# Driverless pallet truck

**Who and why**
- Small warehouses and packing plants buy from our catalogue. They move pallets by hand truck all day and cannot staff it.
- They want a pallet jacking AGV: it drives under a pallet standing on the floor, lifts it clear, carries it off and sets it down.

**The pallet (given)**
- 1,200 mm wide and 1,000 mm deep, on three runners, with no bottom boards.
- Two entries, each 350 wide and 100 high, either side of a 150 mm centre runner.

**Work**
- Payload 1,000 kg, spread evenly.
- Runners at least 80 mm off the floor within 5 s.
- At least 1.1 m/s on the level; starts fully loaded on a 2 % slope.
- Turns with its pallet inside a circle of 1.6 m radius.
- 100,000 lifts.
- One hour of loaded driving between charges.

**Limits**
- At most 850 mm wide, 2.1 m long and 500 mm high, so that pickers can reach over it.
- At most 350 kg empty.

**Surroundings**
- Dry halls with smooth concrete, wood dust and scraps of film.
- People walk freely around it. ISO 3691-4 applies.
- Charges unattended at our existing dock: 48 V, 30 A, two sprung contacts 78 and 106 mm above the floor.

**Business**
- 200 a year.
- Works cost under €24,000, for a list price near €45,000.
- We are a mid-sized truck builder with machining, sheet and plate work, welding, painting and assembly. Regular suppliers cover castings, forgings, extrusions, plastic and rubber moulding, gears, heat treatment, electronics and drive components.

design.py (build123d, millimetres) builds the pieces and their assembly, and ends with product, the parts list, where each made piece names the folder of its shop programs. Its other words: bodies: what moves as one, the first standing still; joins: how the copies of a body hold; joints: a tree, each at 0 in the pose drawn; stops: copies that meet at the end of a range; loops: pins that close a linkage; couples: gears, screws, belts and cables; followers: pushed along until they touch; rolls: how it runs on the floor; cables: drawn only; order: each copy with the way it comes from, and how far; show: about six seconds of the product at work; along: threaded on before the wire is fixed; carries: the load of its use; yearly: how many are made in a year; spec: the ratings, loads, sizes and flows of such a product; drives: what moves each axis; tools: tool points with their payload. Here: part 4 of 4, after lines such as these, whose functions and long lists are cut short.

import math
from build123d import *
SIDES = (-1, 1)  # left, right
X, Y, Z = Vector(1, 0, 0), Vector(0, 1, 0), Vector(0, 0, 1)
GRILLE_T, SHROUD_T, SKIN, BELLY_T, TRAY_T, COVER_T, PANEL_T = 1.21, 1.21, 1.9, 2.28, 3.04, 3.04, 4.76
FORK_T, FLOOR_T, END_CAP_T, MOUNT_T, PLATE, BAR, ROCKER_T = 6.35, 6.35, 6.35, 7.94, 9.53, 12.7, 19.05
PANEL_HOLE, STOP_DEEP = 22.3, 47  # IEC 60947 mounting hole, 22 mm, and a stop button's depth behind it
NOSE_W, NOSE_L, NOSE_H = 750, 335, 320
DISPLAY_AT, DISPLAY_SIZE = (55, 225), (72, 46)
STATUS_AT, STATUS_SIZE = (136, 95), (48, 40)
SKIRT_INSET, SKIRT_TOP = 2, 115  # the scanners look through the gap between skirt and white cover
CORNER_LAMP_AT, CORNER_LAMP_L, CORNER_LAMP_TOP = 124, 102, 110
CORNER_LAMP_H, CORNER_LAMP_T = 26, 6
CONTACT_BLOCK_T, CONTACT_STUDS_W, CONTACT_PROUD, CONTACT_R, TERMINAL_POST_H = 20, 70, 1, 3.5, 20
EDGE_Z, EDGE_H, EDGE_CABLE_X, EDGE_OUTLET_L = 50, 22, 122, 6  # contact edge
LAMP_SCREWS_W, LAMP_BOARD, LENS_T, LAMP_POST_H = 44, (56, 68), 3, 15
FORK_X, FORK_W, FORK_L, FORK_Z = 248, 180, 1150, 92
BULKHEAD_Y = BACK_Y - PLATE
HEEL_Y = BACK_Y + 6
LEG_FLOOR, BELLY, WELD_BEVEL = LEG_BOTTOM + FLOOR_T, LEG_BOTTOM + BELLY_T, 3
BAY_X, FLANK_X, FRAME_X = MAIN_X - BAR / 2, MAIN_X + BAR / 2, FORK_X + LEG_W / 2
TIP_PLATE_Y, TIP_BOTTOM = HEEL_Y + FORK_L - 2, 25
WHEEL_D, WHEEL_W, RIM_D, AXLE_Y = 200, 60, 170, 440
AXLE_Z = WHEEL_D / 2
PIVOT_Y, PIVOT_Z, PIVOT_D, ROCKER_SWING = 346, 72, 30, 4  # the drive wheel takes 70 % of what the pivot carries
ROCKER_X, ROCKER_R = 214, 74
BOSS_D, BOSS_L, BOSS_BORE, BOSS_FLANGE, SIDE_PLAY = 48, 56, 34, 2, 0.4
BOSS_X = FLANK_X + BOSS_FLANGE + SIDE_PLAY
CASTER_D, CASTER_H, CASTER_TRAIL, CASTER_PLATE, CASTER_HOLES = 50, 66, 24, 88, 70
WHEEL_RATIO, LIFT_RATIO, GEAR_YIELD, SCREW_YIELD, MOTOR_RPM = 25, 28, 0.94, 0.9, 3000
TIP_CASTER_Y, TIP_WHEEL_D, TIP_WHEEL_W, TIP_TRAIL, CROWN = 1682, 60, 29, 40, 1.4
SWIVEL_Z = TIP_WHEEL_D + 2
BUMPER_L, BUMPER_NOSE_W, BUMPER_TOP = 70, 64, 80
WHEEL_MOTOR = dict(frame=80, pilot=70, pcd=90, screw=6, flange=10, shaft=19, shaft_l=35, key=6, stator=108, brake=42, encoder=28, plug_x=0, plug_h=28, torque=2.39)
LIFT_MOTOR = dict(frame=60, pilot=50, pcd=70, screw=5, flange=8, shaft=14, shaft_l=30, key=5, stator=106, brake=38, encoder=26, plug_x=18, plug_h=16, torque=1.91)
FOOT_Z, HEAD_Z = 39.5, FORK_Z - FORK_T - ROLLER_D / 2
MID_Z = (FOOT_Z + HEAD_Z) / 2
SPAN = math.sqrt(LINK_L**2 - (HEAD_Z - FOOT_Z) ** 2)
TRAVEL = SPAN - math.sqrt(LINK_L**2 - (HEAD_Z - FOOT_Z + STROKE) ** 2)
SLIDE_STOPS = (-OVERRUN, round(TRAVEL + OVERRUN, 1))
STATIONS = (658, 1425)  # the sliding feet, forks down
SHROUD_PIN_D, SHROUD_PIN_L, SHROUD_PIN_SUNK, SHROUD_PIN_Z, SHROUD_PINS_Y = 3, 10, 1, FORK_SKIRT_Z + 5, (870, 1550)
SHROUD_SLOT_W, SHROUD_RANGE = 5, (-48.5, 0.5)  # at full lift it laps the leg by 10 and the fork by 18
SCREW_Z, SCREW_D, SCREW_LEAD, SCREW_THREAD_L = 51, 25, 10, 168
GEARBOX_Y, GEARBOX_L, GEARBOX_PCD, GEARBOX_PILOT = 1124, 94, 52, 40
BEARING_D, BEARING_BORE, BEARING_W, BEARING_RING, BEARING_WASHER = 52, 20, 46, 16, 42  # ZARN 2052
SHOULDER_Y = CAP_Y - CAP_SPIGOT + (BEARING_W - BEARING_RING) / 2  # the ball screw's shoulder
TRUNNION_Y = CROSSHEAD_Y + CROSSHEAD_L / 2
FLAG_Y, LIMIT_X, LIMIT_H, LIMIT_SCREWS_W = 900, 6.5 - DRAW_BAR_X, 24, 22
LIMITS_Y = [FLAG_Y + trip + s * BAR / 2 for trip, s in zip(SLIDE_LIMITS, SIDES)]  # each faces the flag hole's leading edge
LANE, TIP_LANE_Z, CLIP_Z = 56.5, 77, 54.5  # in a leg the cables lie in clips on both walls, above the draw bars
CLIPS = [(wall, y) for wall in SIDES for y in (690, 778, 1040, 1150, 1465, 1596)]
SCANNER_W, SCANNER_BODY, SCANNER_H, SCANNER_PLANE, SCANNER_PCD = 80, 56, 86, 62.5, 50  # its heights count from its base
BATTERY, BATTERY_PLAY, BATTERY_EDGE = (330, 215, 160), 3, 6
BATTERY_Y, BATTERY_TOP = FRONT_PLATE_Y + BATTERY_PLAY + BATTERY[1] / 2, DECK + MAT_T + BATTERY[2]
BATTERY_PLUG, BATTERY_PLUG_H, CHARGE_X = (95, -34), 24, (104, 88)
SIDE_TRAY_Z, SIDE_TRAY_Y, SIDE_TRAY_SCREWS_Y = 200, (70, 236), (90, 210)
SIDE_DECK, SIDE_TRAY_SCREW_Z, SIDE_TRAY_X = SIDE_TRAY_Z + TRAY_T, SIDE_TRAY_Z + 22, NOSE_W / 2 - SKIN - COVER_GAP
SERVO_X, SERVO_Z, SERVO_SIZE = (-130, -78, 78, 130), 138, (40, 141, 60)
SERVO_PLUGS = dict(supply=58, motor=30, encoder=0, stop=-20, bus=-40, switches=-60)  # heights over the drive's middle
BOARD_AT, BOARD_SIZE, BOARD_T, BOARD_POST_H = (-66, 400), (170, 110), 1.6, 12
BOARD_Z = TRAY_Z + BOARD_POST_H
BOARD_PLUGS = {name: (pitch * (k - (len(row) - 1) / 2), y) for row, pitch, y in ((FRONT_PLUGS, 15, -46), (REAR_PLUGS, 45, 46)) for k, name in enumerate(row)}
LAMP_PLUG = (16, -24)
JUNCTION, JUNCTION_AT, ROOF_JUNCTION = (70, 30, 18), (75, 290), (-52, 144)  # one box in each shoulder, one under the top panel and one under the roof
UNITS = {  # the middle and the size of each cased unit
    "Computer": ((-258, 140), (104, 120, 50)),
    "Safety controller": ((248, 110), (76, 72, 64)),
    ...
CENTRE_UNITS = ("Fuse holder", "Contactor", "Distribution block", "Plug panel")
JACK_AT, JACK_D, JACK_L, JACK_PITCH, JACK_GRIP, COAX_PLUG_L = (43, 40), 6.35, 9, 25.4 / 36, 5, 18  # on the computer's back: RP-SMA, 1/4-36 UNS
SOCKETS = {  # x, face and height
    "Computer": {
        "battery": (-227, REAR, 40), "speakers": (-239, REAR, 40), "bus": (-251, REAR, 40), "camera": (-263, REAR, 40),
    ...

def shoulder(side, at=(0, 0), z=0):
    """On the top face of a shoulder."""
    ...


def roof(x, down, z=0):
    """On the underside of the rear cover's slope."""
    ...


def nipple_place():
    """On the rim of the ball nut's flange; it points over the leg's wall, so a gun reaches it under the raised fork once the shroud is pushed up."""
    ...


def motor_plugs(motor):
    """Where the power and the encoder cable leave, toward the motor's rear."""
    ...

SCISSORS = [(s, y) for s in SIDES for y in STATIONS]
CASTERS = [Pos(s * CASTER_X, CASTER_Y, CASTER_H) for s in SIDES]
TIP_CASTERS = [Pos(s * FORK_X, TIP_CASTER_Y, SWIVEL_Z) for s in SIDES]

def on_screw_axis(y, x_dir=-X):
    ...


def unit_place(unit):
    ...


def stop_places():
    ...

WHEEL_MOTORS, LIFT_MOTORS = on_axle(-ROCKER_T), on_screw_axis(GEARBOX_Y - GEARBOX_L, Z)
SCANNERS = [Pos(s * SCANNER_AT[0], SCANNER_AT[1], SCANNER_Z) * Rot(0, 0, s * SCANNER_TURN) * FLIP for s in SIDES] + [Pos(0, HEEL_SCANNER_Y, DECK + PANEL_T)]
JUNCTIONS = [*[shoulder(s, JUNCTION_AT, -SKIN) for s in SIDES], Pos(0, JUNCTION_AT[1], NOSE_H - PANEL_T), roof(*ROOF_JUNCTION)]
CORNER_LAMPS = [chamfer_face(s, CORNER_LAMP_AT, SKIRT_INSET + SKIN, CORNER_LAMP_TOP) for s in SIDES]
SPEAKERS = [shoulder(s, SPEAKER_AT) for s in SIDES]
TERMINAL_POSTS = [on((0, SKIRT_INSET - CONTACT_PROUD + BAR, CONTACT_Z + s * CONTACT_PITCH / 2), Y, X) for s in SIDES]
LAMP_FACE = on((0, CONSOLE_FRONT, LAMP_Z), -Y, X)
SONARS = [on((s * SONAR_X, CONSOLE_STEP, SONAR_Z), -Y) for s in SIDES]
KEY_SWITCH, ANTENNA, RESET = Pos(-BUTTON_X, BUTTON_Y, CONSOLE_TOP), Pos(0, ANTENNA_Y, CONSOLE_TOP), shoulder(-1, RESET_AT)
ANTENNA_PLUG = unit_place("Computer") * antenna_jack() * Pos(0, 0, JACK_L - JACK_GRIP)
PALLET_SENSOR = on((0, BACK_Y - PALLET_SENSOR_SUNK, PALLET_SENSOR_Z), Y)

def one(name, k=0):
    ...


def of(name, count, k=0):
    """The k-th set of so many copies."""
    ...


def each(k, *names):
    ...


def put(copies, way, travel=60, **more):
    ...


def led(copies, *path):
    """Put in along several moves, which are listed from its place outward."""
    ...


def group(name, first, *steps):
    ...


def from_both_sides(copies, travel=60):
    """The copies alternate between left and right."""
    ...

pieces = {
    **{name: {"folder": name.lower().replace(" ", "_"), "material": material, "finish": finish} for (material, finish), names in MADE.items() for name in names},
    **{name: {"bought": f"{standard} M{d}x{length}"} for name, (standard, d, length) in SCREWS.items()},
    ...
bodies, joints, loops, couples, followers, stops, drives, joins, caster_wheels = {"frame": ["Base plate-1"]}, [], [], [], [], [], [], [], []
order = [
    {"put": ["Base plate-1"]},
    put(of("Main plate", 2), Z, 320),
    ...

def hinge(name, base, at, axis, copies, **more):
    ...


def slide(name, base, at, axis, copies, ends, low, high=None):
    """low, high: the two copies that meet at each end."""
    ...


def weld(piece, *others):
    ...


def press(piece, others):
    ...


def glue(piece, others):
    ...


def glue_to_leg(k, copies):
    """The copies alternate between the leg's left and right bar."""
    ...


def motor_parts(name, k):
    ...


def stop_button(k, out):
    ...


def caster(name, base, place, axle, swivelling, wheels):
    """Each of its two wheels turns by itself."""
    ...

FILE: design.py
def tip_caster(k, name):
    carrier, axle, set_screw, inner, outer = each(k, "Caster carrier", "Caster axle", "Axle set screw", "Swivel inner ring", "Swivel outer ring")
    wheels, clips, cap = of("Tip wheel", 2, k), of("Axle circlip", 2, k), each(4 + k, "End cap", "End cap screw")
    caster(name, "frame", TIP_CASTERS[k], Vector(0, TIP_TRAIL, TIP_WHEEL_D / 2 - SWIVEL_Z), [carrier, axle, set_screw, inner, *clips, *cap], wheels)
    order.extend([
        group(f"{name} bearing", one("Swivel housing", k), put([outer, inner], -Z), put(of("Swivel screw", 8, k), -Z, 30)),
        put(f"@{name} bearing", -Z), put(of("Housing screw", 4, k), -Z, 30),
        group(name, carrier, put(axle, X, 90), put(set_screw, Z, 25), *from_both_sides(wheels, 40), *from_both_sides(clips, 10)),
        put(f"@{name}", -Z, 70), *[put(copy, Z, 30) for copy in cap],
    ])


def drive_unit(k, side, name):
    out, rocker, wheel = X * side, f"{name} rocker", f"{name} wheel"
    plate, boss, pad, gusset = each(k, "Rocker plate", "Rocker boss", "Rocker pad", "Rocker gusset")
    inner_cap, outer_cap = (each(2 * k + end, "End cap", "End cap screw") for end in (1 - k, k))
    bushes, axle = of("Rocker bush", 2, k), (side * (ROCKER_X + ROCKER_T), AXLE_Y, AXLE_Z)
    carried = [plate, boss, pad, gusset, *bushes, *motor_parts("Wheel motor", k), *each(k, "Wheel reducer carrier", "Caster plate"), *of("Reducer screw", 8, k), *of("Wheel motor screw", 4, k), *of("Caster screw", 4, k)]
    hinge(rocker, "frame", (side * (BOSS_X + BOSS_L / 2), PIVOT_Y, PIVOT_Z), X, carried, range=[-ROCKER_SWING, ROCKER_SWING], holds_by="load")
    hinge(wheel, rocker, axle, X, each(k, "Wheel reducer hub", "Rim", "Tyre") + of("Wheel screw", 8, k))
    hinge(f"{wheel} rotor", rocker, axle, X, each(k, "Wheel motor rotor", "Wheel reducer sun"))
    stops.extend({"joint": rocker, "at": s * ROCKER_SWING, "between": [plate, one("Buffer", k)]} for s in SIDES)
    couples.append({"follows": f"{wheel} rotor", "drive": wheel, "ratio": -WHEEL_RATIO, "between": each(k, "Wheel reducer sun", "Wheel reducer hub"), "unit": True})
    torque = WHEEL_MOTOR["torque"] * WHEEL_RATIO * GEAR_YIELD
    drives.append({"joint": wheel, "by": each(k, "Wheel motor stator", "Wheel motor rotor"), "rated": round(torque), "peak": round(2.5 * torque), "speed": 6 * MOTOR_RPM / WHEEL_RATIO, "brake": True})  # the peak is set under the reducer's limit
    weld(plate, boss, pad, gusset)
    weld(pad, gusset)
    press(boss, bushes)
    joins.append([*each(k, "Tyre", "Rim"), "overmould"])
    order.extend([
        group(wheel, one("Rim", k), put(one("Tyre", k), out, 70)),
        group(
            rocker, plate, put([boss, pad], out, 100), put(gusset, Z), *from_both_sides(bushes),
            put(each(k, "Wheel reducer carrier", "Wheel reducer hub", "Wheel reducer sun"), out), put(of("Reducer screw", 8, k), -out),
            put([*motor_parts("Wheel motor", k), one("Wheel motor rotor", k)], -out), put(of("Wheel motor screw", 4, k), -out, 200),
        ),
        group(f"{name} pivot", one("Bearing seat", k), put(one("Rocker pin", k), out), *[put(copy, -out, 30) for copy in inner_cap], put(one("Seat set screw", k), Y * side, 30)),
        put(f"@{name} pivot", -out, 80), put(of("Seat screw", 4, k), out, 40),
        put(f"@{rocker}", out, 350),
        *[put(copy, out, 150) for copy in outer_cap + each(k, "Buffer", "Buffer circlip")],
        put(f"@{wheel}", out, 80), put(of("Wheel screw", 8, k), out),
        put(each(k, "Caster plate", "Caster fork") + of("Caster wheels", 2, k), -Z, 90), put(of("Caster screw", 4, k), -Z),
    ])
    caster(f"{name} front caster", rocker, CASTERS[k], Vector(0, CASTER_TRAIL, CASTER_D / 2 - CASTER_H), [one("Caster fork", k)], of("Caster wheels", 2, k))


def shoe_pair(k):
    return of("Shoe", 2, k) + of("Shoe screw", 2, k)


def scissor(q, name, lift):
    side, y = SCISSORS[q]
    x, links = side * FORK_X, of("Link", 4, q)
    bushes = [of("Link bush", 3, 4 * q + i) for i in range(4)]
    middle_pin, head_pin = one("Link pin", q), one("Link pin", len(SCISSORS) + q)
    middle_clips, head_clips, roller_clips = (of("Circlip", 2, q + row * len(SCISSORS)) for row in range(3))
    inner = links[:2] + bushes[0] + bushes[1] + [middle_pin, *each(q, "Link spacer", "Roller pin")] + middle_clips + roller_clips
    hinge(f"{name} inner links", "frame", (x, y + SPAN, FOOT_Z), X, inner)
    hinge(f"{name} outer links", lift, (x, y, FOOT_Z), X, links[2:] + bushes[2] + bushes[3])
    hinge(f"{name} roller", f"{name} inner links", (x, y, HEAD_Z), X, [one("Roller", q), *of("Roller bush", 2, q)])
    loops.append({"between": [f"{name} inner links", f"{name} outer links"], "at": [x, y + SPAN / 2, MID_Z], "axis": list(X)})
    press(one("Roller", q), of("Roller bush", 2, q))
    for link, its_bushes, inward in zip(links, bushes, (X, -X, X, -X)):
        press(link, its_bushes)
        order.append(group(link.lower(), link, put(its_bushes, inward, 20)))
    bushed = [f"@{link.lower()}" for link in links]
    order.extend([
        group(f"{name} roller", one("Roller", q), *from_both_sides(of("Roller bush", 2, q))),
        group(
            f"{name} scissor", one("Pivot block", q), *from_both_sides(bushed[:2]), put(one("Foot pin", q), X, 90), put(one("Foot set screw", q), Z, 25),
            put(f"@{name} roller", Z), put(one("Roller pin", q), X, 90), *from_both_sides(roller_clips, 10),
            put([one("Link spacer", q), *of("Fork lug", 2, q)], Z), put(one("Lug spacer", q), Z), *from_both_sides(bushed[2:]),
            put([middle_pin, head_pin], X, 120), *from_both_sides(middle_clips + head_clips, 10),
        ),
    ])
    return [head_pin, *head_clips, one("Lug spacer", q), *of("Fork lug", 2, q)]


def lift_unit(k, side, name):
    x, lift, fork, outer_bar = side * FORK_X, f"{name} lift", f"{name} fork", one("Outer bar", k)
    screw, nut, head, thrust, coupling = each(k, "Ball screw", "Ball nut", "Crosshead", "Thrust block", "Coupling")
    bars, shoes, (washers, outer_ring, nipple) = of("Draw bar", 2, k), of("Shoe", 6, k), each(k, "Thrust bearing washers", "Thrust bearing ring", "Grease nipple")
    trunnions, dowels, set_screws = of("Trunnion", 2, k), of("Lantern dowel", 2, k), of("Coupling set screw", 2, k)
    feet, pushers = of("Slide pin", 2, k) + shoe_pair(3 * k) + shoe_pair(3 * k + 2), [head, nut, nipple, *bars, *trunnions, *shoe_pair(3 * k + 1), *of("Nut screw", 4, k)]
    slide(lift, "frame", (x, STATIONS[0], FOOT_Z), Y, feet, (0, SLIDE_STOPS[1]), each(2 * k, "Lug spacer", "Pivot block"), [shoes[k], outer_bar])  # the draw bars push both feet; 0 to TRAVEL raises the fork by STROKE
    slide(f"{lift} overrun", lift, (x, TRUNNION_Y, SCREW_Z), Y, pushers, (SLIDE_STOPS[0], 0), [shoes[2 + k], outer_bar], [bars[0], feet[0]])
    hinge(f"{lift} screw", "frame", (x, SHOULDER_Y - BEARING_W / 2, SCREW_Z), Y, [screw, coupling, washers, *set_screws, *each(k, "Lock nut", "Key", "Lift gearbox output")])
    hinge(f"{lift} rotor", "frame", (x, GEARBOX_Y - GEARBOX_L, SCREW_Z), Y, each(k, "Lift motor rotor", "Lift gearbox sun"))
    couples.append({"follows": f"{lift} screw", "drive": lift, "ratio": -360 / SCREW_LEAD, "between": [screw, nut], "unit": True})
    couples.append({"follows": f"{lift} rotor", "drive": f"{lift} screw", "ratio": LIFT_RATIO, "between": each(k, "Lift gearbox sun", "Lift gearbox output"), "unit": True})
    force = LIFT_MOTOR["torque"] * LIFT_RATIO * GEAR_YIELD * SCREW_YIELD * 2000 * math.pi / SCREW_LEAD
    drives.append({"joint": lift, "by": each(k, "Lift motor stator", "Lift motor rotor"), "rated": round(force, -2), "peak": round(1.25 * force, -2), "speed": MOTOR_RPM / LIFT_RATIO * SCREW_LEAD / 60, "brake": True})  # the drive's current limit holds the peak to half of the screw's static rating
    on_fork = scissor(2 * k, f"{name} heel", lift) + scissor(2 * k + 1, f"{name} tip", lift)
    hinge(fork, f"{name} heel outer links", (x, STATIONS[0] + SPAN, HEAD_Z), X, [one("Fork", k), *on_fork, *of("Lug screw", 8, k), *of("Shroud pin", 4, k)])
    loops.append({"between": [fork, f"{name} tip outer links"], "at": [x, STATIONS[1] + SPAN, HEAD_Z], "axis": list(X)})  # the fork also rests on both rollers
    press(screw, [washers])  # the k5 journal is drawn at its nominal size
    press(head, trunnions)
    press(thrust, dowels)
    glue(one("Tip plate", k), [one("Tip bumper", k)])
    pads, clips = each(k, "Thrust pad", "Motor pad"), of("Cable clip", len(CLIPS), k)
    glue(one("Belly plate", k), pads)
    glue_to_leg(k, of("Slot cover", 6, k))
    for clip, (wall, _) in zip(clips, CLIPS):
        glue(one("Outer bar" if wall == side else "Main plate", k), [clip])
    order.extend([
        group(f"{lift} gearbox", each(k, "Lift gearbox case", "Lift gearbox output", "Lift gearbox sun"), put(one("Lantern", k), Y), put(of("Gearbox screw", 4, k), Y, 70)),
        group(
            lift, [screw, nut], put(one("Bearing cap", k), -Y, 100), put([washers, outer_ring], -Y, 90), put(one("Lock nut", k), -Y, 50),
            put(one("Key", k), Z, 20), put(coupling, -Y, 40), put(set_screws[1], Z, 20), put(thrust, -Y, 110), put(dowels, -Y, 20),
            put(f"@{lift} gearbox", -Y), put(of("Cap screw", 4, k), Y, 150), put(set_screws[0], Z, 30),
            put([*motor_parts("Lift motor", k), one("Lift motor rotor", k)], -Y), put(of("Lift motor screw", 4, k), -Y, 190),
            put(head, Y, 160), put(of("Nut screw", 4, k), Y, 140), put(nipple, Plane(on_screw_axis(0)[k] * nipple_place()).z_dir, 20),
            *from_both_sides(trunnions), *from_both_sides(bars),
            put(f"@{name} heel scissor", Z, 80), put(f"@{name} tip scissor", Z, 80), put(of("Slide pin", 2, k), X, 140),
        ),
        put(of("Limit switch", 2, k), Z), put(of("Limit switch screw", 4, k), Z),
        put(pads, Z), put(f"@{lift}", Z, 90),
        put(of("Pivot block screw", 8, k), -Z, 18),
        *from_both_sides(of("Thrust pin", 2, k), 50), put(of("Thrust set screw", 2, k), Z, 30), *from_both_sides(shoes, 25), *from_both_sides(of("Shoe screw", 6, k), 40),
        *from_both_sides(of("Slot cover", 6, k), 20), put(clips, Z, 30), put(one("Tip sensor", k), Y), put(of("Tip sensor screw", 2, k), Y), put(one("Tip bumper", k), Y),
    ])
    tip_caster(k, f"{name} tip caster")


def shrouded_fork(k, side, name):
    fork, shroud, pins, pads = *each(k, "Fork", "Shroud"), of("Shroud pin", 4, k), of("Shroud pad", 4, k)
    slide(f"{name} shroud", f"{name} fork", (side * FORK_X, SHROUD_PINS_Y[0], SHROUD_PIN_Z), Z, [shroud], SHROUD_RANGE, [shroud, pins[0]])
    followers.append({"joint": f"{name} shroud", "between": [shroud, pads[0]], "toward": -1})
    press(fork, pins)
    glue_to_leg(k, pads)
    order.extend([
        group(f"{name} fork", fork, put(shroud, -Z, 80), *from_both_sides(pins, 15)),
        put(pads, Z, 10), put(f"@{name} fork", Z, 90), put(of("Lug screw", 8, k), Z, 30),
    ])


NAMED_SIDES = ((0, -1, "left"), (1, 1, "right"))
SKIRT_PADS, FLANK_PADS = of("Cover pad", 6), of("Cover pad", 14)[10:]
weld("Base plate-1", "Bulkhead-1", "Front plate-1", "Bay rib-1", *of("Cross rib", 2))
weld("Bulkhead-1", *of("Leg floor", 2))
for k, side, name in NAMED_SIDES:
    weld(one("Main plate", k), "Base plate-1", "Bulkhead-1", "Front plate-1", "Bay rib-1", *each(k, "Cross rib", "Leg floor", "Foot rib", "Caster mount", "Buffer post"), *of("Tray ledge", 2, k))
    weld(one("Outer bar", k), "Base plate-1", "Bulkhead-1", *each(k, "Cross rib", "Leg floor", "Foot rib", "Caster mount"))
    weld(*each(k, "Caster mount", "Tip plate"))
    weld(*each(k, "Leg floor", "Belly plate", "Foot rib"))
    weld(f"{name.title()} shoulder-1", "Nose wrap-1", "Nose back-1", "Nose lip-1", one("Shoulder rib", k))
    weld(one("Shoulder rib", k), "Nose wrap-1", "Nose back-1")
    glue(one("Main plate", k), [*each(k, "Leg liner", "Bay liner", "Battery guide"), *of("Shoulder liner", 2, k)])
    glue(one("Battery guide", k), [one("Battery pad", 4 + k)])
    glue(f"{name.title()} tray-1", of("Cover pad", 2, 3 + k))
    glue(one("Outer bar", k), FLANK_PADS[k::2])
    glue(f"{name.title()} shoulder-1", [one("Junction box", k)])
    drive_unit(k, side, name)
    lift_unit(k, side, name)
    shrouded_fork(k, side, name)
weld("Nose wrap-1", "Nose lip-1", "Nose back-1")
weld("Console lid-1", "Left console side-1", "Right console side-1")
weld("Top panel-1", "Console lid-1", "Left console side-1", "Right console side-1")
LEFT_NUTS, RIGHT_NUTS, CENTRE_NUTS = of("Tray nut", 18)[:4], of("Tray nut", 18)[4:10], of("Tray nut", 18)[10:]
press("Left tray-1", LEFT_NUTS)
press("Right tray-1", RIGHT_NUTS)
press("Centre tray-1", CENTRE_NUTS + of("Board post", 6))
press("Rear cover-1", of("Cover nut", 8))
glue("Bulkhead-1", of("Bulkhead liner", 2))
glue("Base plate-1", ["Battery mat-1", *SKIRT_PADS])
glue("Front plate-1", of("Battery pad", 2))
glue("Bay rib-1", of("Battery pad", 2, 1))
glue("Battery clamp-1", ["Clamp pad-1"])
glue("Top panel-1", ["Junction box-3"])
glue("Rear cover-1", ["Junction box-4"])
glue("Skirt-1", ["Safety edge-1", *of("Corner lamp", 2)])
joins += [["Display-1", "Right shoulder-1", "snap"], ["Status lamp-1", "Left shoulder-1", "snap"]]

LEFT_UP, RIGHT_UP, ROOF_UP = (Plane(place).z_dir for place in (shoulder(-1), shoulder(1), roof(0, 0)))
order += [
    put(of("Camera post", 2), Z), put("Floor camera-1", Z, 300), put(of("Unit screw", 2, 7), Z),
    put(of("Wheel guard", 2), Z, 220), put(of("Guard screw", 8), Z),
    *from_both_sides(of("Scanner bracket", 2)), *from_both_sides(of("Bracket screw", 4), 30), *from_both_sides(of("Scanner", 2), 100), put(of("Scanner screw", 8), Z),
    put(SKIRT_PADS[:2], -Y, 10), put(SKIRT_PADS[2:4], -X, 10), put(SKIRT_PADS[4:], X, 10), *from_both_sides(FLANK_PADS, 10),
    put("Skirt-1", -Z, 130), put(of("Skirt screw", 2), -Y, 20), put(of("Skirt screw", 2, 1), -X, 20), put(of("Skirt screw", 2, 2), X, 20),
    put("Safety edge-1", -Y),
    group(
        "contacts", "Contact block-1", put(of("Contact bar", 2), -Y, 20), put(of("Contact bar screw", 4), Y, 30),
        *[put(of(name, 2), Y, 30) for name in ("Terminal post", "Ring terminal", "Terminal screw")],
    ),
    led("@contacts", Y * 6, Z * 280), put(of("Contact block screw", 4), -Y, 25),
    *[led(lamp, Z * 14, Plane(place).y_dir * -40) for lamp, place in zip(of("Corner lamp", 2), CORNER_LAMPS)],
    group("left tray", "Left tray-1", put(LEFT_NUTS[:2], -Z, 10), put(LEFT_NUTS[2:], X, 10), put(of("Cover pad", 2, 3), -X, 10)),
    group("right tray", "Right tray-1", put(RIGHT_NUTS[:4], -Z, 10), put(RIGHT_NUTS[4:], -X, 10), put(of("Cover pad", 2, 4), X, 10)),
    put("@left tray", Z, 220), put("@right tray", Z, 220), put(of("Side tray screw", 2), -X, 20), put(of("Side tray screw", 2, 1), X, 20),
    put(["Computer-1", "Safety controller-1", "Converter-1"], Z, 150), put(of("Unit screw", 6), Z),
    group(
        "centre tray", "Centre tray-1", put(CENTRE_NUTS + of("Board post", 6), -Z, 20),
        put(["Motion board-1", *each(0, *CENTRE_UNITS)], Z), put(of("Unit screw", 14)[6:] + of("Board screw", 6), Z), put(of("Busbar", 2), Z), put(of("Busbar screw", 4), Z),
    ),
    put("@centre tray", Z, 140), put(of("Centre tray screw", 4), Z, 30),
    put("Battery mat-1", Z, 300), put("Battery guide-1", X, 20), put("Battery guide-2", -X, 20),
    put(of("Battery pad", 2), Y, 20), put(of("Battery pad", 2, 1), -Y, 20), put("Battery pad-5", X, 20), put("Battery pad-6", -X, 20), put("Battery-1", Z, 300),
    group("clamp", "Battery clamp-1", put("Clamp pad-1", -Z, 10)), put("@clamp", Z), put(of("Clamp screw", 3), Z),
    group(
        "nose", "Nose wrap-1", put("Nose back-1", Y), put(of("Shoulder rib", 2), Z), put(["Left shoulder-1", "Right shoulder-1"], Z), put("Nose lip-1", Z),
        put(["Speaker grille-1", "Status lamp-1", "Reset button-1"], LEFT_UP), put(["Speaker-1", "Button nut-2", "Junction box-1"], -LEFT_UP), put(of("Speaker screw", 4), LEFT_UP),
        put(["Speaker grille-2", "Display-1"], RIGHT_UP), put(["Speaker-2", "Junction box-2"], -RIGHT_UP), put(of("Speaker screw", 4, 1), RIGHT_UP),
    ),
    group(
        "rear cover", "Rear cover-1", put(of("Cover nut", 4), X, 10), put(of("Cover nut", 4, 1), -X, 10),
        *stop_button(1, -X), *stop_button(2, X), put("Junction box-4", -ROOF_UP),
    ),
    put("@nose", Z, 220), put(of("Nose screw", 2), -Y, 20), put(of("Nose screw", 2, 1), -X, 20), put(of("Nose screw", 2, 2), X, 20),
    put("@rear cover", Z, 300), put(of("Rear cover screw", 4), ROOF_UP, 20), *from_both_sides(of("Rear cover screw", 4, 1), 20),
    *from_both_sides(of("Inspection cover", 2), 20), put(of("Inspection screw", 4), -X, 20), put(of("Inspection screw", 4, 1), X, 20),
    group("lamp", "Lamp board-1", put(of("Lamp post", 2), -Y, 20), put(of("Board screw", 2, 3), Y, 20), put("Lamp lens-1", -Y, 20)),
    group(
        "console", "Top panel-1", put(["Left console side-1", "Right console side-1"], Z), put("Console lid-1", Z, 100),
        led("@lamp", Y * 10, Z * -90), put(of("Lamp screw", 2), -Y, 20),
        put(of("Sonar", 2), -Y), led(["Sensor nut-2", "Sensor nut-3"], Y * 17, Z * -60),
        put(["Antenna-1", "Key switch-1"], Z), put(["Antenna nut-1", "Button nut-1"], -Z, 100), *stop_button(0, Z), put("Junction box-3", -Z),
    ),
    led("Antenna plug-1", Y * 20, X * 100, Z * 120), put("@console", Z), put(of("Panel screw", 6), Z, 20),
]

# The harness


def at(**moved):
    """The next corner of a cable: the coordinates that change."""
    return moved


def cable(d, colour, start, *moves, rides=None):
    """Runs from corner to corner in bends of over three diameters; its first bend rides on a moving body if one is named."""
    points = [Vector(start)]
    for move in moves:
        points.append(Vector(*(move.get(axis, old) for axis, old in zip("xyz", points[-1]))) if isinstance(move, dict) else Vector(move))
    ways = [(b - a).normalized() for a, b in zip(points, points[1:])]
    through = [(points[0], ways[0])]
    for corner, come, go in zip(points[1:], ways, ways[1:]):
        tangent = BEND * d * math.tan(math.radians(come.get_angle(go)) / 2)
        through += [(corner - come * tangent, come), (corner + go * tangent, go)]
    through.append((points[-1], ways[-1]))
    return {"d": d, "finish": f"{colour} rubber", "through": [[rides if rides and k < 3 else "frame", list(p), list(way)] for k, (p, way) in enumerate(through)]}


def spot(place, *point):
    return (place * Pos(*point)).position


def socket(unit, name):
    (_, y), size = UNITS[unit]
    x, face, height = SOCKETS[unit][name]
    return Vector(x, y + face * size[1] / 2, unit_place(unit).position.Z + height)


def board_plug(name):
    return spot(Pos(*BOARD_AT, BOARD_Z), *BOARD_PLUGS[name], BOARD_T)


def drive_plug(x, name):
    return Vector(x, BULKHEAD_Y - SERVO_SIZE[2] - 10, SERVO_Z + SERVO_PLUGS[name])


def into(plug, lead=22):
    """The last two points of a cable that runs along y into a plug."""
    return plug - Y * lead, plug


def over_to(plug, lead):
    """Runs across, then slopes into a plug on a rear face."""
    return at(x=plug.X), *into(plug, -lead)


def down_to(plug):
    """Runs across, then up or down, then into a plug."""
    return at(x=plug.X), at(z=plug.Z), plug


def to_safety(name, column):
    """From the drive bay: out through the right main plate, and forward over the rocker to the safety controller."""
    return at(x=FLANK_X + 9 + 7 * column), at(z=224), at(y=440), at(x=SAFETY[name].X, y=330, z=SAFETY[name].Z), SAFETY[name]


def to_converter(name):
    """Down from the right rear window, under the safety controller's cables."""
    return at(x=FLANK_X + 10), at(x=FLANK_X + 36, z=CONVERTER[name].Z), at(x=CONVERTER[name].X), CONVERTER[name]


def to_junction(k, x):
    """The last two points of a lead that runs into the front of a junction box."""
    return into(spot(JUNCTIONS[k], x, -JUNCTION[1] / 2, -JUNCTION[2] / 2), 14)


def from_panel(side, y):
    """The first two points of a fixed lead at an end of the plug panel."""
    (x, _), size = UNITS["Plug panel"]
    return Vector(x + side * size[0] / 2, y, PIGTAIL_Z), at(x=x + side * (size[0] / 2 + 20))


def from_battery(x):
    return Vector(x, BATTERY_Y + BATTERY_PLUG[1], BATTERY_TOP + BATTERY_PLUG_H)

def side_cables(k, side, name):
    leg, wheel_drive, lift_drive = side * FORK_X, side * SERVO_X[3], side * SERVO_X[2]
    wheel_power, wheel_encoder = (spot(WHEEL_MOTORS[k], *plug) for plug in motor_plugs(WHEEL_MOTOR))
    wheel_power += Vector(side * 12, -8, 0)  # this plug is turned to face forward, and its cable loops back
    lift_power, lift_encoder = (spot(LIFT_MOTORS[k], *plug) for plug in motor_plugs(LIFT_MOTOR))
    lamp_way = [spot(CORNER_LAMPS[k], -side * (CORNER_LAMP_L / 2 + along), CORNER_LAMP_T / 2, -CORNER_LAMP_H / 2) for along in (0, 78)]
    tip, junction, stop_lead = board_plug(f"{name} tip"), spot(JUNCTIONS[k], 0, 0, -JUNCTION[2]), spot(JUNCTIONS[3], side * JUNCTION[0] / 2, 0, -JUNCTION[2] / 2)

    def to_heel(wall):
        """Beside the heel scissor, and in from the wall to pass the bulkhead."""
        return at(y=672), at(x=leg + wall * 45, y=640)

    def from_tip(wall):
        """Round the swivel bearing, into the clips of a wall."""
        return at(y=TIP_PLATE_Y - 12), at(x=leg + wall * LANE, y=TIP_CASTER_Y + 38), *to_heel(wall)

    def thin_lead(z):
        """Through the main plate: behind the motor cables on the right, over them on the left."""
        return (at(y=595),) if side > 0 else (at(y=590), at(x=-250, z=z + 19))

    def from_scanner(colour, plug, along, depth, y):
        """Round the tray's front edge, and over the battery's clamp if the plug is on the far side."""
        start = spot(SCANNERS[k], -side * SCANNER_W / 2, along, depth)
        over = (at(x=side * 212), at(z=plug.Z)) if plug.X * side < 0 else ()
        return cable(5, colour, start, at(x=start.X - side * (start.Y - y), y=y), *over, at(x=plug.X, z=plug.Z), plug)

    thick_leads = (at(y=586), at(x=163)) if side > 0 else (at(y=604), at(x=-163, y=569))
    return [
        cable(12, "orange", wheel_power, at(y=AXLE_Y - 48), at(x=side * 158), at(y=478), *into(drive_plug(wheel_drive, "motor"), 12), rides=f"{name} rocker"),
        cable(6, "green", wheel_encoder, at(x=side * 14), at(y=516), at(x=side * 95), *into(drive_plug(wheel_drive - 5, "encoder"), 24), rides=f"{name} rocker"),
        cable(11, "orange", lift_power, at(y=878), at(x=leg + LANE, y=843), *to_heel(1), *thick_leads, at(y=497), *into(drive_plug(lift_drive, "motor"), 43)),
        cable(6, "green", lift_encoder, at(y=858), at(y=845, z=59), at(x=leg + LANE, y=824), *to_heel(1), *thick_leads, at(y=508), *down_to(drive_plug(lift_drive, "encoder"))),
        *[
            cable(3.5, "grey", (leg + LIMIT_X, y, LEG_FLOOR + LIMIT_H), at(z=z), at(x=leg - LANE, y=y - 30), *to_heel(-1), *thin_lead(z), at(x=side * 154), at(y=SERVO_FRONT - lead), *into(drive_plug(lift_drive + side * dx, "switches"), lead))
            for y, z, dx, lead in zip(LIMITS_Y, (62, 68), (-5, 5), (21, 13))
        ],
        cable(3.5, "grey", (leg, TIP_PLATE_Y, TIP_LANE_Z), *from_tip(-1), *thin_lead(TIP_LANE_Z - 2), at(x=side * 160), at(z=PIGTAIL_Z), at(y=520), at(x=tip.X, y=tip.Y), tip),
        cable(4, "yellow", (leg + 26, TIP_PLATE_Y, TIP_LANE_Z), *from_tip(1), at(y=597), at(x=side * (FLANK_X + 51), z=156), at(y=CROSSING_Y), *to_safety(f"{name} bumper", 6 * k)[k:]),
        cable(4, "grey", board_plug(f"{name} lamp"), at(z=252), at(y=330), at(x=side * 198, y=306), at(y=61), at(z=lamp_way[1].Z), lamp_way[1], lamp_way[0]),
        from_scanner("yellow", SAFETY[f"{name} scanner"], -10, 34, 46),
        from_scanner("blue", COMPUTER[f"{name} scanner"], -25, 18, 56),
        cable(3.5, "black", spot(SPEAKERS[k], side * 20, 0, -28), at(x=side * 318), *to_junction(k, side * 28)),
        cable(7, "black", socket("Plug panel", f"{name} shoulder"), at(z=273), at(x=side * 215), at(y=245), at(x=junction.X), at(y=junction.Y), junction),
        cable(4, "grey", spot(SONARS[k], 0, 0, -16), at(y=213), at(z=306), *to_junction(2, side * 30)),
        cable(4, "yellow", spot(stop_places()[1 + k], 0, 0, -STOP_DEEP), at(x=side * 255), at(z=226), at(y=stop_lead.Y, z=stop_lead.Z), stop_lead),
    ]


BEND, PIGTAIL_Z, CROSSING_Y, SERVO_FRONT = 3.1, 222, 526, drive_plug(0, "bus").Y
SAFETY, COMPUTER, CONVERTER, BLOCK = ({name: socket(unit, name) for name in SOCKETS[unit]} for unit in ("Safety controller", "Computer", "Converter", "Distribution block"))
CHARGE_Y, PANEL_BACK = BATTERY_Y - BATTERY[1] / 2 + 30, UNITS["Plug panel"][0][1] + UNITS["Plug panel"][1][1] / 2
COAX_END = spot(ANTENNA_PLUG, 0, 0, COAX_PLUG_L)
CONSOLE_LAMPS = spot(LAMP_FACE, *LAMP_PLUG, -SKIN - LENS_T - LAMP_POST_H - BOARD_T)

# 48 V traction rail, 37 A driving, 30 A lifting, 95 A for 3 s: battery plug, 100 A fuse, contactor and distribution block, joined by two
#   16 mm2 leads (red and black) and two busbars; from the block, each behind its 30 A fuse, a 2 x 4 mm2 cable to each of the four servo
#   drives (19 A rated, 47 A at the wheel motors' peak). Pulling the battery plug isolates the truck.
# 48 V charging, 30 A: a brass post on each contact bar to the battery's charge relay (6 mm2); the bars are dead until the dock answers.
# 24 V rail, 6.2 A: the converter, fed from the battery's fused auxiliary pins and switched on by the key, supplies the safety controller
#   with the scanners (1.2 A) and the motion board (3.8 A), whose three fuses feed the computer, the drives' logic and brakes, and the
#   lamps and sensors. Its 0 V is bonded to the frame at one point, by a green wire to a tray screw.
# Wheel motors: the two outer drives; lift motors: the two inner drives. An orange cable carries the phases (4 x 2.5 mm2 to a wheel,
#   4 x 1.5 to a lift) and the brake pair, a green one the encoder. Each lift's two limit switches go to its drive's inputs (grey).
# Bus (violet): 24 V and CAN run from drive to drive; CAN also joins computer, display, safety controller and the battery's management board.
# Stop circuit (yellow, two channels each): three stop buttons, the reset button, three scanners, both tip bumpers, the contact edge and,
#   from a splitter in each wheel drive's plug, both wheel encoders go to the safety controller. Every stop is a safe stop 1: the motors
#   brake to rest on a watched ramp, then torque goes off and each drive's safe brake control cuts both poles of its brake. A stop button
#   then also drops the contactor. The brakes close on a moving truck only if the ramp or the supply fails.
#   The controller switches the scanners' fields by speed and direction, and holds the truck to 0.3 m/s in a turn on the spot, and forks
#   first whenever the heel scanner's field is not clear (a pallet, a raised fork), which the bumpers' overtravel covers; and to 0.05 m/s
#   at the dock, where the front field is off and the contact edge guards. The key's third position frees the wheel brakes for pushing.
# Safe outputs (yellow): three pairs that switch apart, each in its own lead: to the stop plugs of the two wheel drives, to those of the
#   two lift drives, and to the contactor's coil. The lifts are freed only while both wheel encoders show standstill and no stop button,
#   bumper or edge is pressed; while the truck drives they have no torque and their brakes hold. Neither a scanner nor the forks' height
#   has a part in this: the shrouds keep the sides between fork and leg shut through the whole stroke, with a pallet or without.
#   Lamps and speakers warn while the forks move.
# Motion board inputs (grey): two fork tip sensors, the pallet sensor and two sonars; outputs: console lamps, corner lamps, status lamp.
# Computer (blue): Ethernet from both front scanners and the floor camera; also both speakers. Nothing has a fan.
# Radio: one unbroken 50 ohm coax, 0.6 m long, from the antenna to an RP-SMA plug on the computer.
# Covers: the other leads of each shoulder, the console and the rear cover meet in a junction box, and one trunk from each ends in a plug on
#   the plug panel. The console's trunk and the coax have a service loop, so the top panel is lifted off before they are unplugged.
# Only the battery's own leads and those loops lie over the battery, so it lifts out once the top panel is off.
cables = [
    *[cable(8, colour, from_battery(plug.X), at(z=255), at(y=215), *into(plug, plug.Y - 268)) for colour, plug in (("red", socket("Fuse holder", "in")), ("black", BLOCK["minus"]))],
    *[cable(11, "black", BLOCK[name], at(y=y), *into(drive_plug(x, "supply"), SERVO_FRONT - y)) for x, name, y in zip(SERVO_X, ("left wheel", "left lift"), (491, 505))],
    *[cable(11, "black", BLOCK[name], at(y=475), *into(drive_plug(x, "supply"), 20)) for x, name in zip(SERVO_X[2:], ("right lift", "right wheel"))],
    *[
        cable(6, colour, spot(post, 21.8, 0, TERMINAL_POST_H + 2.8), at(x=x), at(z=BATTERY_TOP + 14), at(y=CHARGE_Y))
        for post, x, colour in zip(TERMINAL_POSTS, CHARGE_X, ("black", "red"))
    ],
    cable(5, "black", from_battery(135), at(z=241), at(y=250), *to_converter("battery")),
    cable(4, "violet", from_battery(52), at(z=243), at(x=-150, y=256), at(x=COMPUTER["battery"].X), COMPUTER["battery"]),
    cable(5, "black", CONVERTER["safety"], at(y=52), at(x=SAFETY["supply"].X), SAFETY["supply"]),
    cable(5, "black", board_plug("supply"), at(z=241), at(x=45, y=309), *to_converter("board")),
    cable(3.5, "green", (FLANK_X + TRAY_T + 5, SIDE_TRAY_SCREWS_Y[1], SIDE_TRAY_SCREW_Z), at(x=UNITS["Converter"][0][0] - UNITS["Converter"][1][0] / 2)),
    cable(5, "violet", board_plug("computer"), at(z=243), at(y=307), at(x=COMPUTER["bus"].X), COMPUTER["bus"]),
    cable(4, "violet", board_plug("safety"), at(z=SAFETY["bus"].Z), at(y=335), at(x=40, y=290), at(x=SAFETY["bus"].X), SAFETY["bus"]),
    cable(5, "violet", board_plug("drives"), at(z=PIGTAIL_Z + 8), at(x=-167, y=517), at(z=SERVO_Z + SERVO_PLUGS["bus"]), *into(drive_plug(SERVO_X[0] - 5, "bus"), 23)),
    *[cable(5, "violet", drive_plug(a + 6, "bus"), at(y=SERVO_FRONT - 16), *into(drive_plug(b - 6, "bus"), 16)) for a, b in zip(SERVO_X, SERVO_X[1:])],
    cable(4, "yellow", drive_plug(SERVO_X[3] + 6, "stop"), at(y=CROSSING_Y), *to_safety("wheel stop", 4)),
    cable(4, "yellow", drive_plug(SERVO_X[3] - 6, "stop"), at(y=SERVO_FRONT - 26), *into(drive_plug(SERVO_X[0] + 6, "stop"), 26)),  # on to the left wheel drive
    cable(4, "yellow", drive_plug(SERVO_X[2] + 6, "stop"), at(y=CROSSING_Y), at(x=112, z=108), *to_safety("lift stop", 5)),
    cable(4, "yellow", drive_plug(SERVO_X[2] - 6, "stop"), at(y=SERVO_FRONT - 14), *into(drive_plug(SERVO_X[1] + 6, "stop"), 14)),  # on to the left lift drive
    cable(4, "yellow", drive_plug(SERVO_X[0] + 7, "encoder"), at(y=CROSSING_Y), at(x=-100, z=150), *to_safety("left speed", 1)),
    cable(4, "yellow", drive_plug(SERVO_X[3] + 7, "encoder"), at(y=CROSSING_Y), *to_safety("right speed", 2)),
    cable(5, "yellow", spot(SCANNERS[2], 0, -SCANNER_W / 2, 28), at(y=506), at(z=128), at(x=40, y=CROSSING_Y), *to_safety("heel scanner", 3)),
    cable(4, "yellow", SAFETY["coil"], at(y=296), at(x=socket("Contactor", "coil").X), at(y=328), *into(socket("Contactor", "coil"), 34)),
    cable(4, "yellow", (EDGE_CABLE_X, SKIRT_INSET + EDGE_OUTLET_L, EDGE_Z), at(y=42), at(z=250), at(x=150, y=36, z=SAFETY["edge"].Z - 4), at(x=SAFETY["edge"].X), *into(SAFETY["edge"], 10)),
    cable(4, "grey", spot(PALLET_SENSOR, 0, 0, -40), at(y=550), at(z=PIGTAIL_Z), at(x=board_plug("pallet").X, y=board_plug("pallet").Y), board_plug("pallet")),
    cable(5, "blue", spot(unit_place("Floor camera"), 0, 0, UNITS["Floor camera"][1][2]), at(z=170), at(x=-158), at(z=262), at(x=-174, y=304), *over_to(COMPUTER["camera"], 50)),
    *[cable(4, "grey", board_plug(name), at(z=PIGTAIL_Z), at(y=PANEL_BACK)) for name in ("status lamp", "left sonar", "console lamps", "right sonar", "display")],
    cable(6, "yellow", *from_panel(1, 293), at(y=283, z=SAFETY["covers"].Z), at(x=SAFETY["covers"].X), SAFETY["covers"]),
    cable(4, "grey", *from_panel(1, 306), at(x=50, y=302, z=241), *to_converter("key")),
    cable(4, "black", *from_panel(-1, 299), at(x=-164, z=243), at(x=COMPUTER["speakers"].X), COMPUTER["speakers"]),
    cable(9, "black", socket("Plug panel", "console"), at(z=262), at(y=110), at(x=-145, z=290), at(y=JUNCTION_AT[1], z=306), spot(JUNCTIONS[2], -JUNCTION[0] / 2, 0, -JUNCTION[2] / 2)),
    cable(6, "yellow", socket("Plug panel", "rear cover"), at(z=262), at(y=345), at(x=10, y=390), *to_junction(3, 0)),
    cable(4, "yellow", spot(stop_places()[0], 0, 0, -STOP_DEEP), at(z=347), at(x=20, y=232, z=331), at(z=306), *to_junction(2, 18)),
    cable(5, "yellow", spot(KEY_SWITCH, 0, 0, -44), at(z=347), at(x=-20, y=232, z=335), at(z=306), *to_junction(2, -18)),
    cable(5, "black", spot(ANTENNA, 0, 0, -18), at(z=296), at(x=-30, y=80, z=275), at(x=-158), at(y=240, z=COAX_END.Z), at(x=COAX_END.X), COAX_END),  # the antenna's coax
    cable(4, "grey", CONSOLE_LAMPS, at(y=66), at(z=306), at(x=8, y=200), *to_junction(2, 6)),
    cable(4, "violet", shoulder(1, DISPLAY_AT, -22).position, at(z=280), at(x=290, y=232), *to_junction(1, 16)),
    cable(4, "grey", shoulder(-1, STATUS_AT, -14).position, at(z=280), at(y=190), at(x=-308, y=232), *to_junction(0, -20)),
    cable(4, "yellow", spot(RESET, 0, 0, -40), at(z=260), at(y=250), *to_junction(0, -10)),
    *[lead for k, side, name in NAMED_SIDES for lead in side_cables(k, side, name)],
]

LIFTS, SWIVELS = [f"{name} lift" for _, _, name in NAMED_SIDES], [joint["name"] for joint in joints if joint["name"].endswith("swivel")]
PAYLOAD_KG, LOAD_Y = 1000, HEEL_Y + 550
product = {
    "name": "Pallet-jacking AGV",
    "yearly": 200,
    "pieces": pieces,
    "bodies": bodies,
    "joins": joins,
    "joints": joints,
    "stops": stops,
    "loops": loops,
    "couples": couples,
    "followers": followers,
    "drives": drives,
    "tools": [{"on": one("Fork", k), "at": [side * FORK_X, LOAD_Y, FORK_Z], "payload_kg": PAYLOAD_KG / 2} for k, side, _ in NAMED_SIDES],
    "rolls": {"along": list(Y), "wheels": [[f"{name} wheel", one("Tyre", k)] for k, _, name in NAMED_SIDES] + caster_wheels},
    "carries": [{"on": of("Fork", 2), "newtons": 9.81 * PAYLOAD_KG}],
    "cables": cables,
    "order": order,
    "show": [
        {"move": {"roll": 80, **dict.fromkeys(SWIVELS, 180)}, "seconds": 0.5},
        {"move": {"roll": 1100}, "seconds": 1.3},
        {"move": dict.fromkeys(LIFTS, round(TRAVEL, 2)), "light": True, "seconds": 1.4},
        {"move": {"roll": 1020, **dict.fromkeys(SWIVELS, 360)}, "seconds": 0.5},
        {"move": {"roll": 0}, "seconds": 1.3},
        {"move": dict.fromkeys(LIFTS, 0), "seconds": 1.2},
    ],
    "spec": {"grams": 300000, "volts": 48, "size": [NOSE_W, TIP_PLATE_Y + BUMPER_L, None]},
}
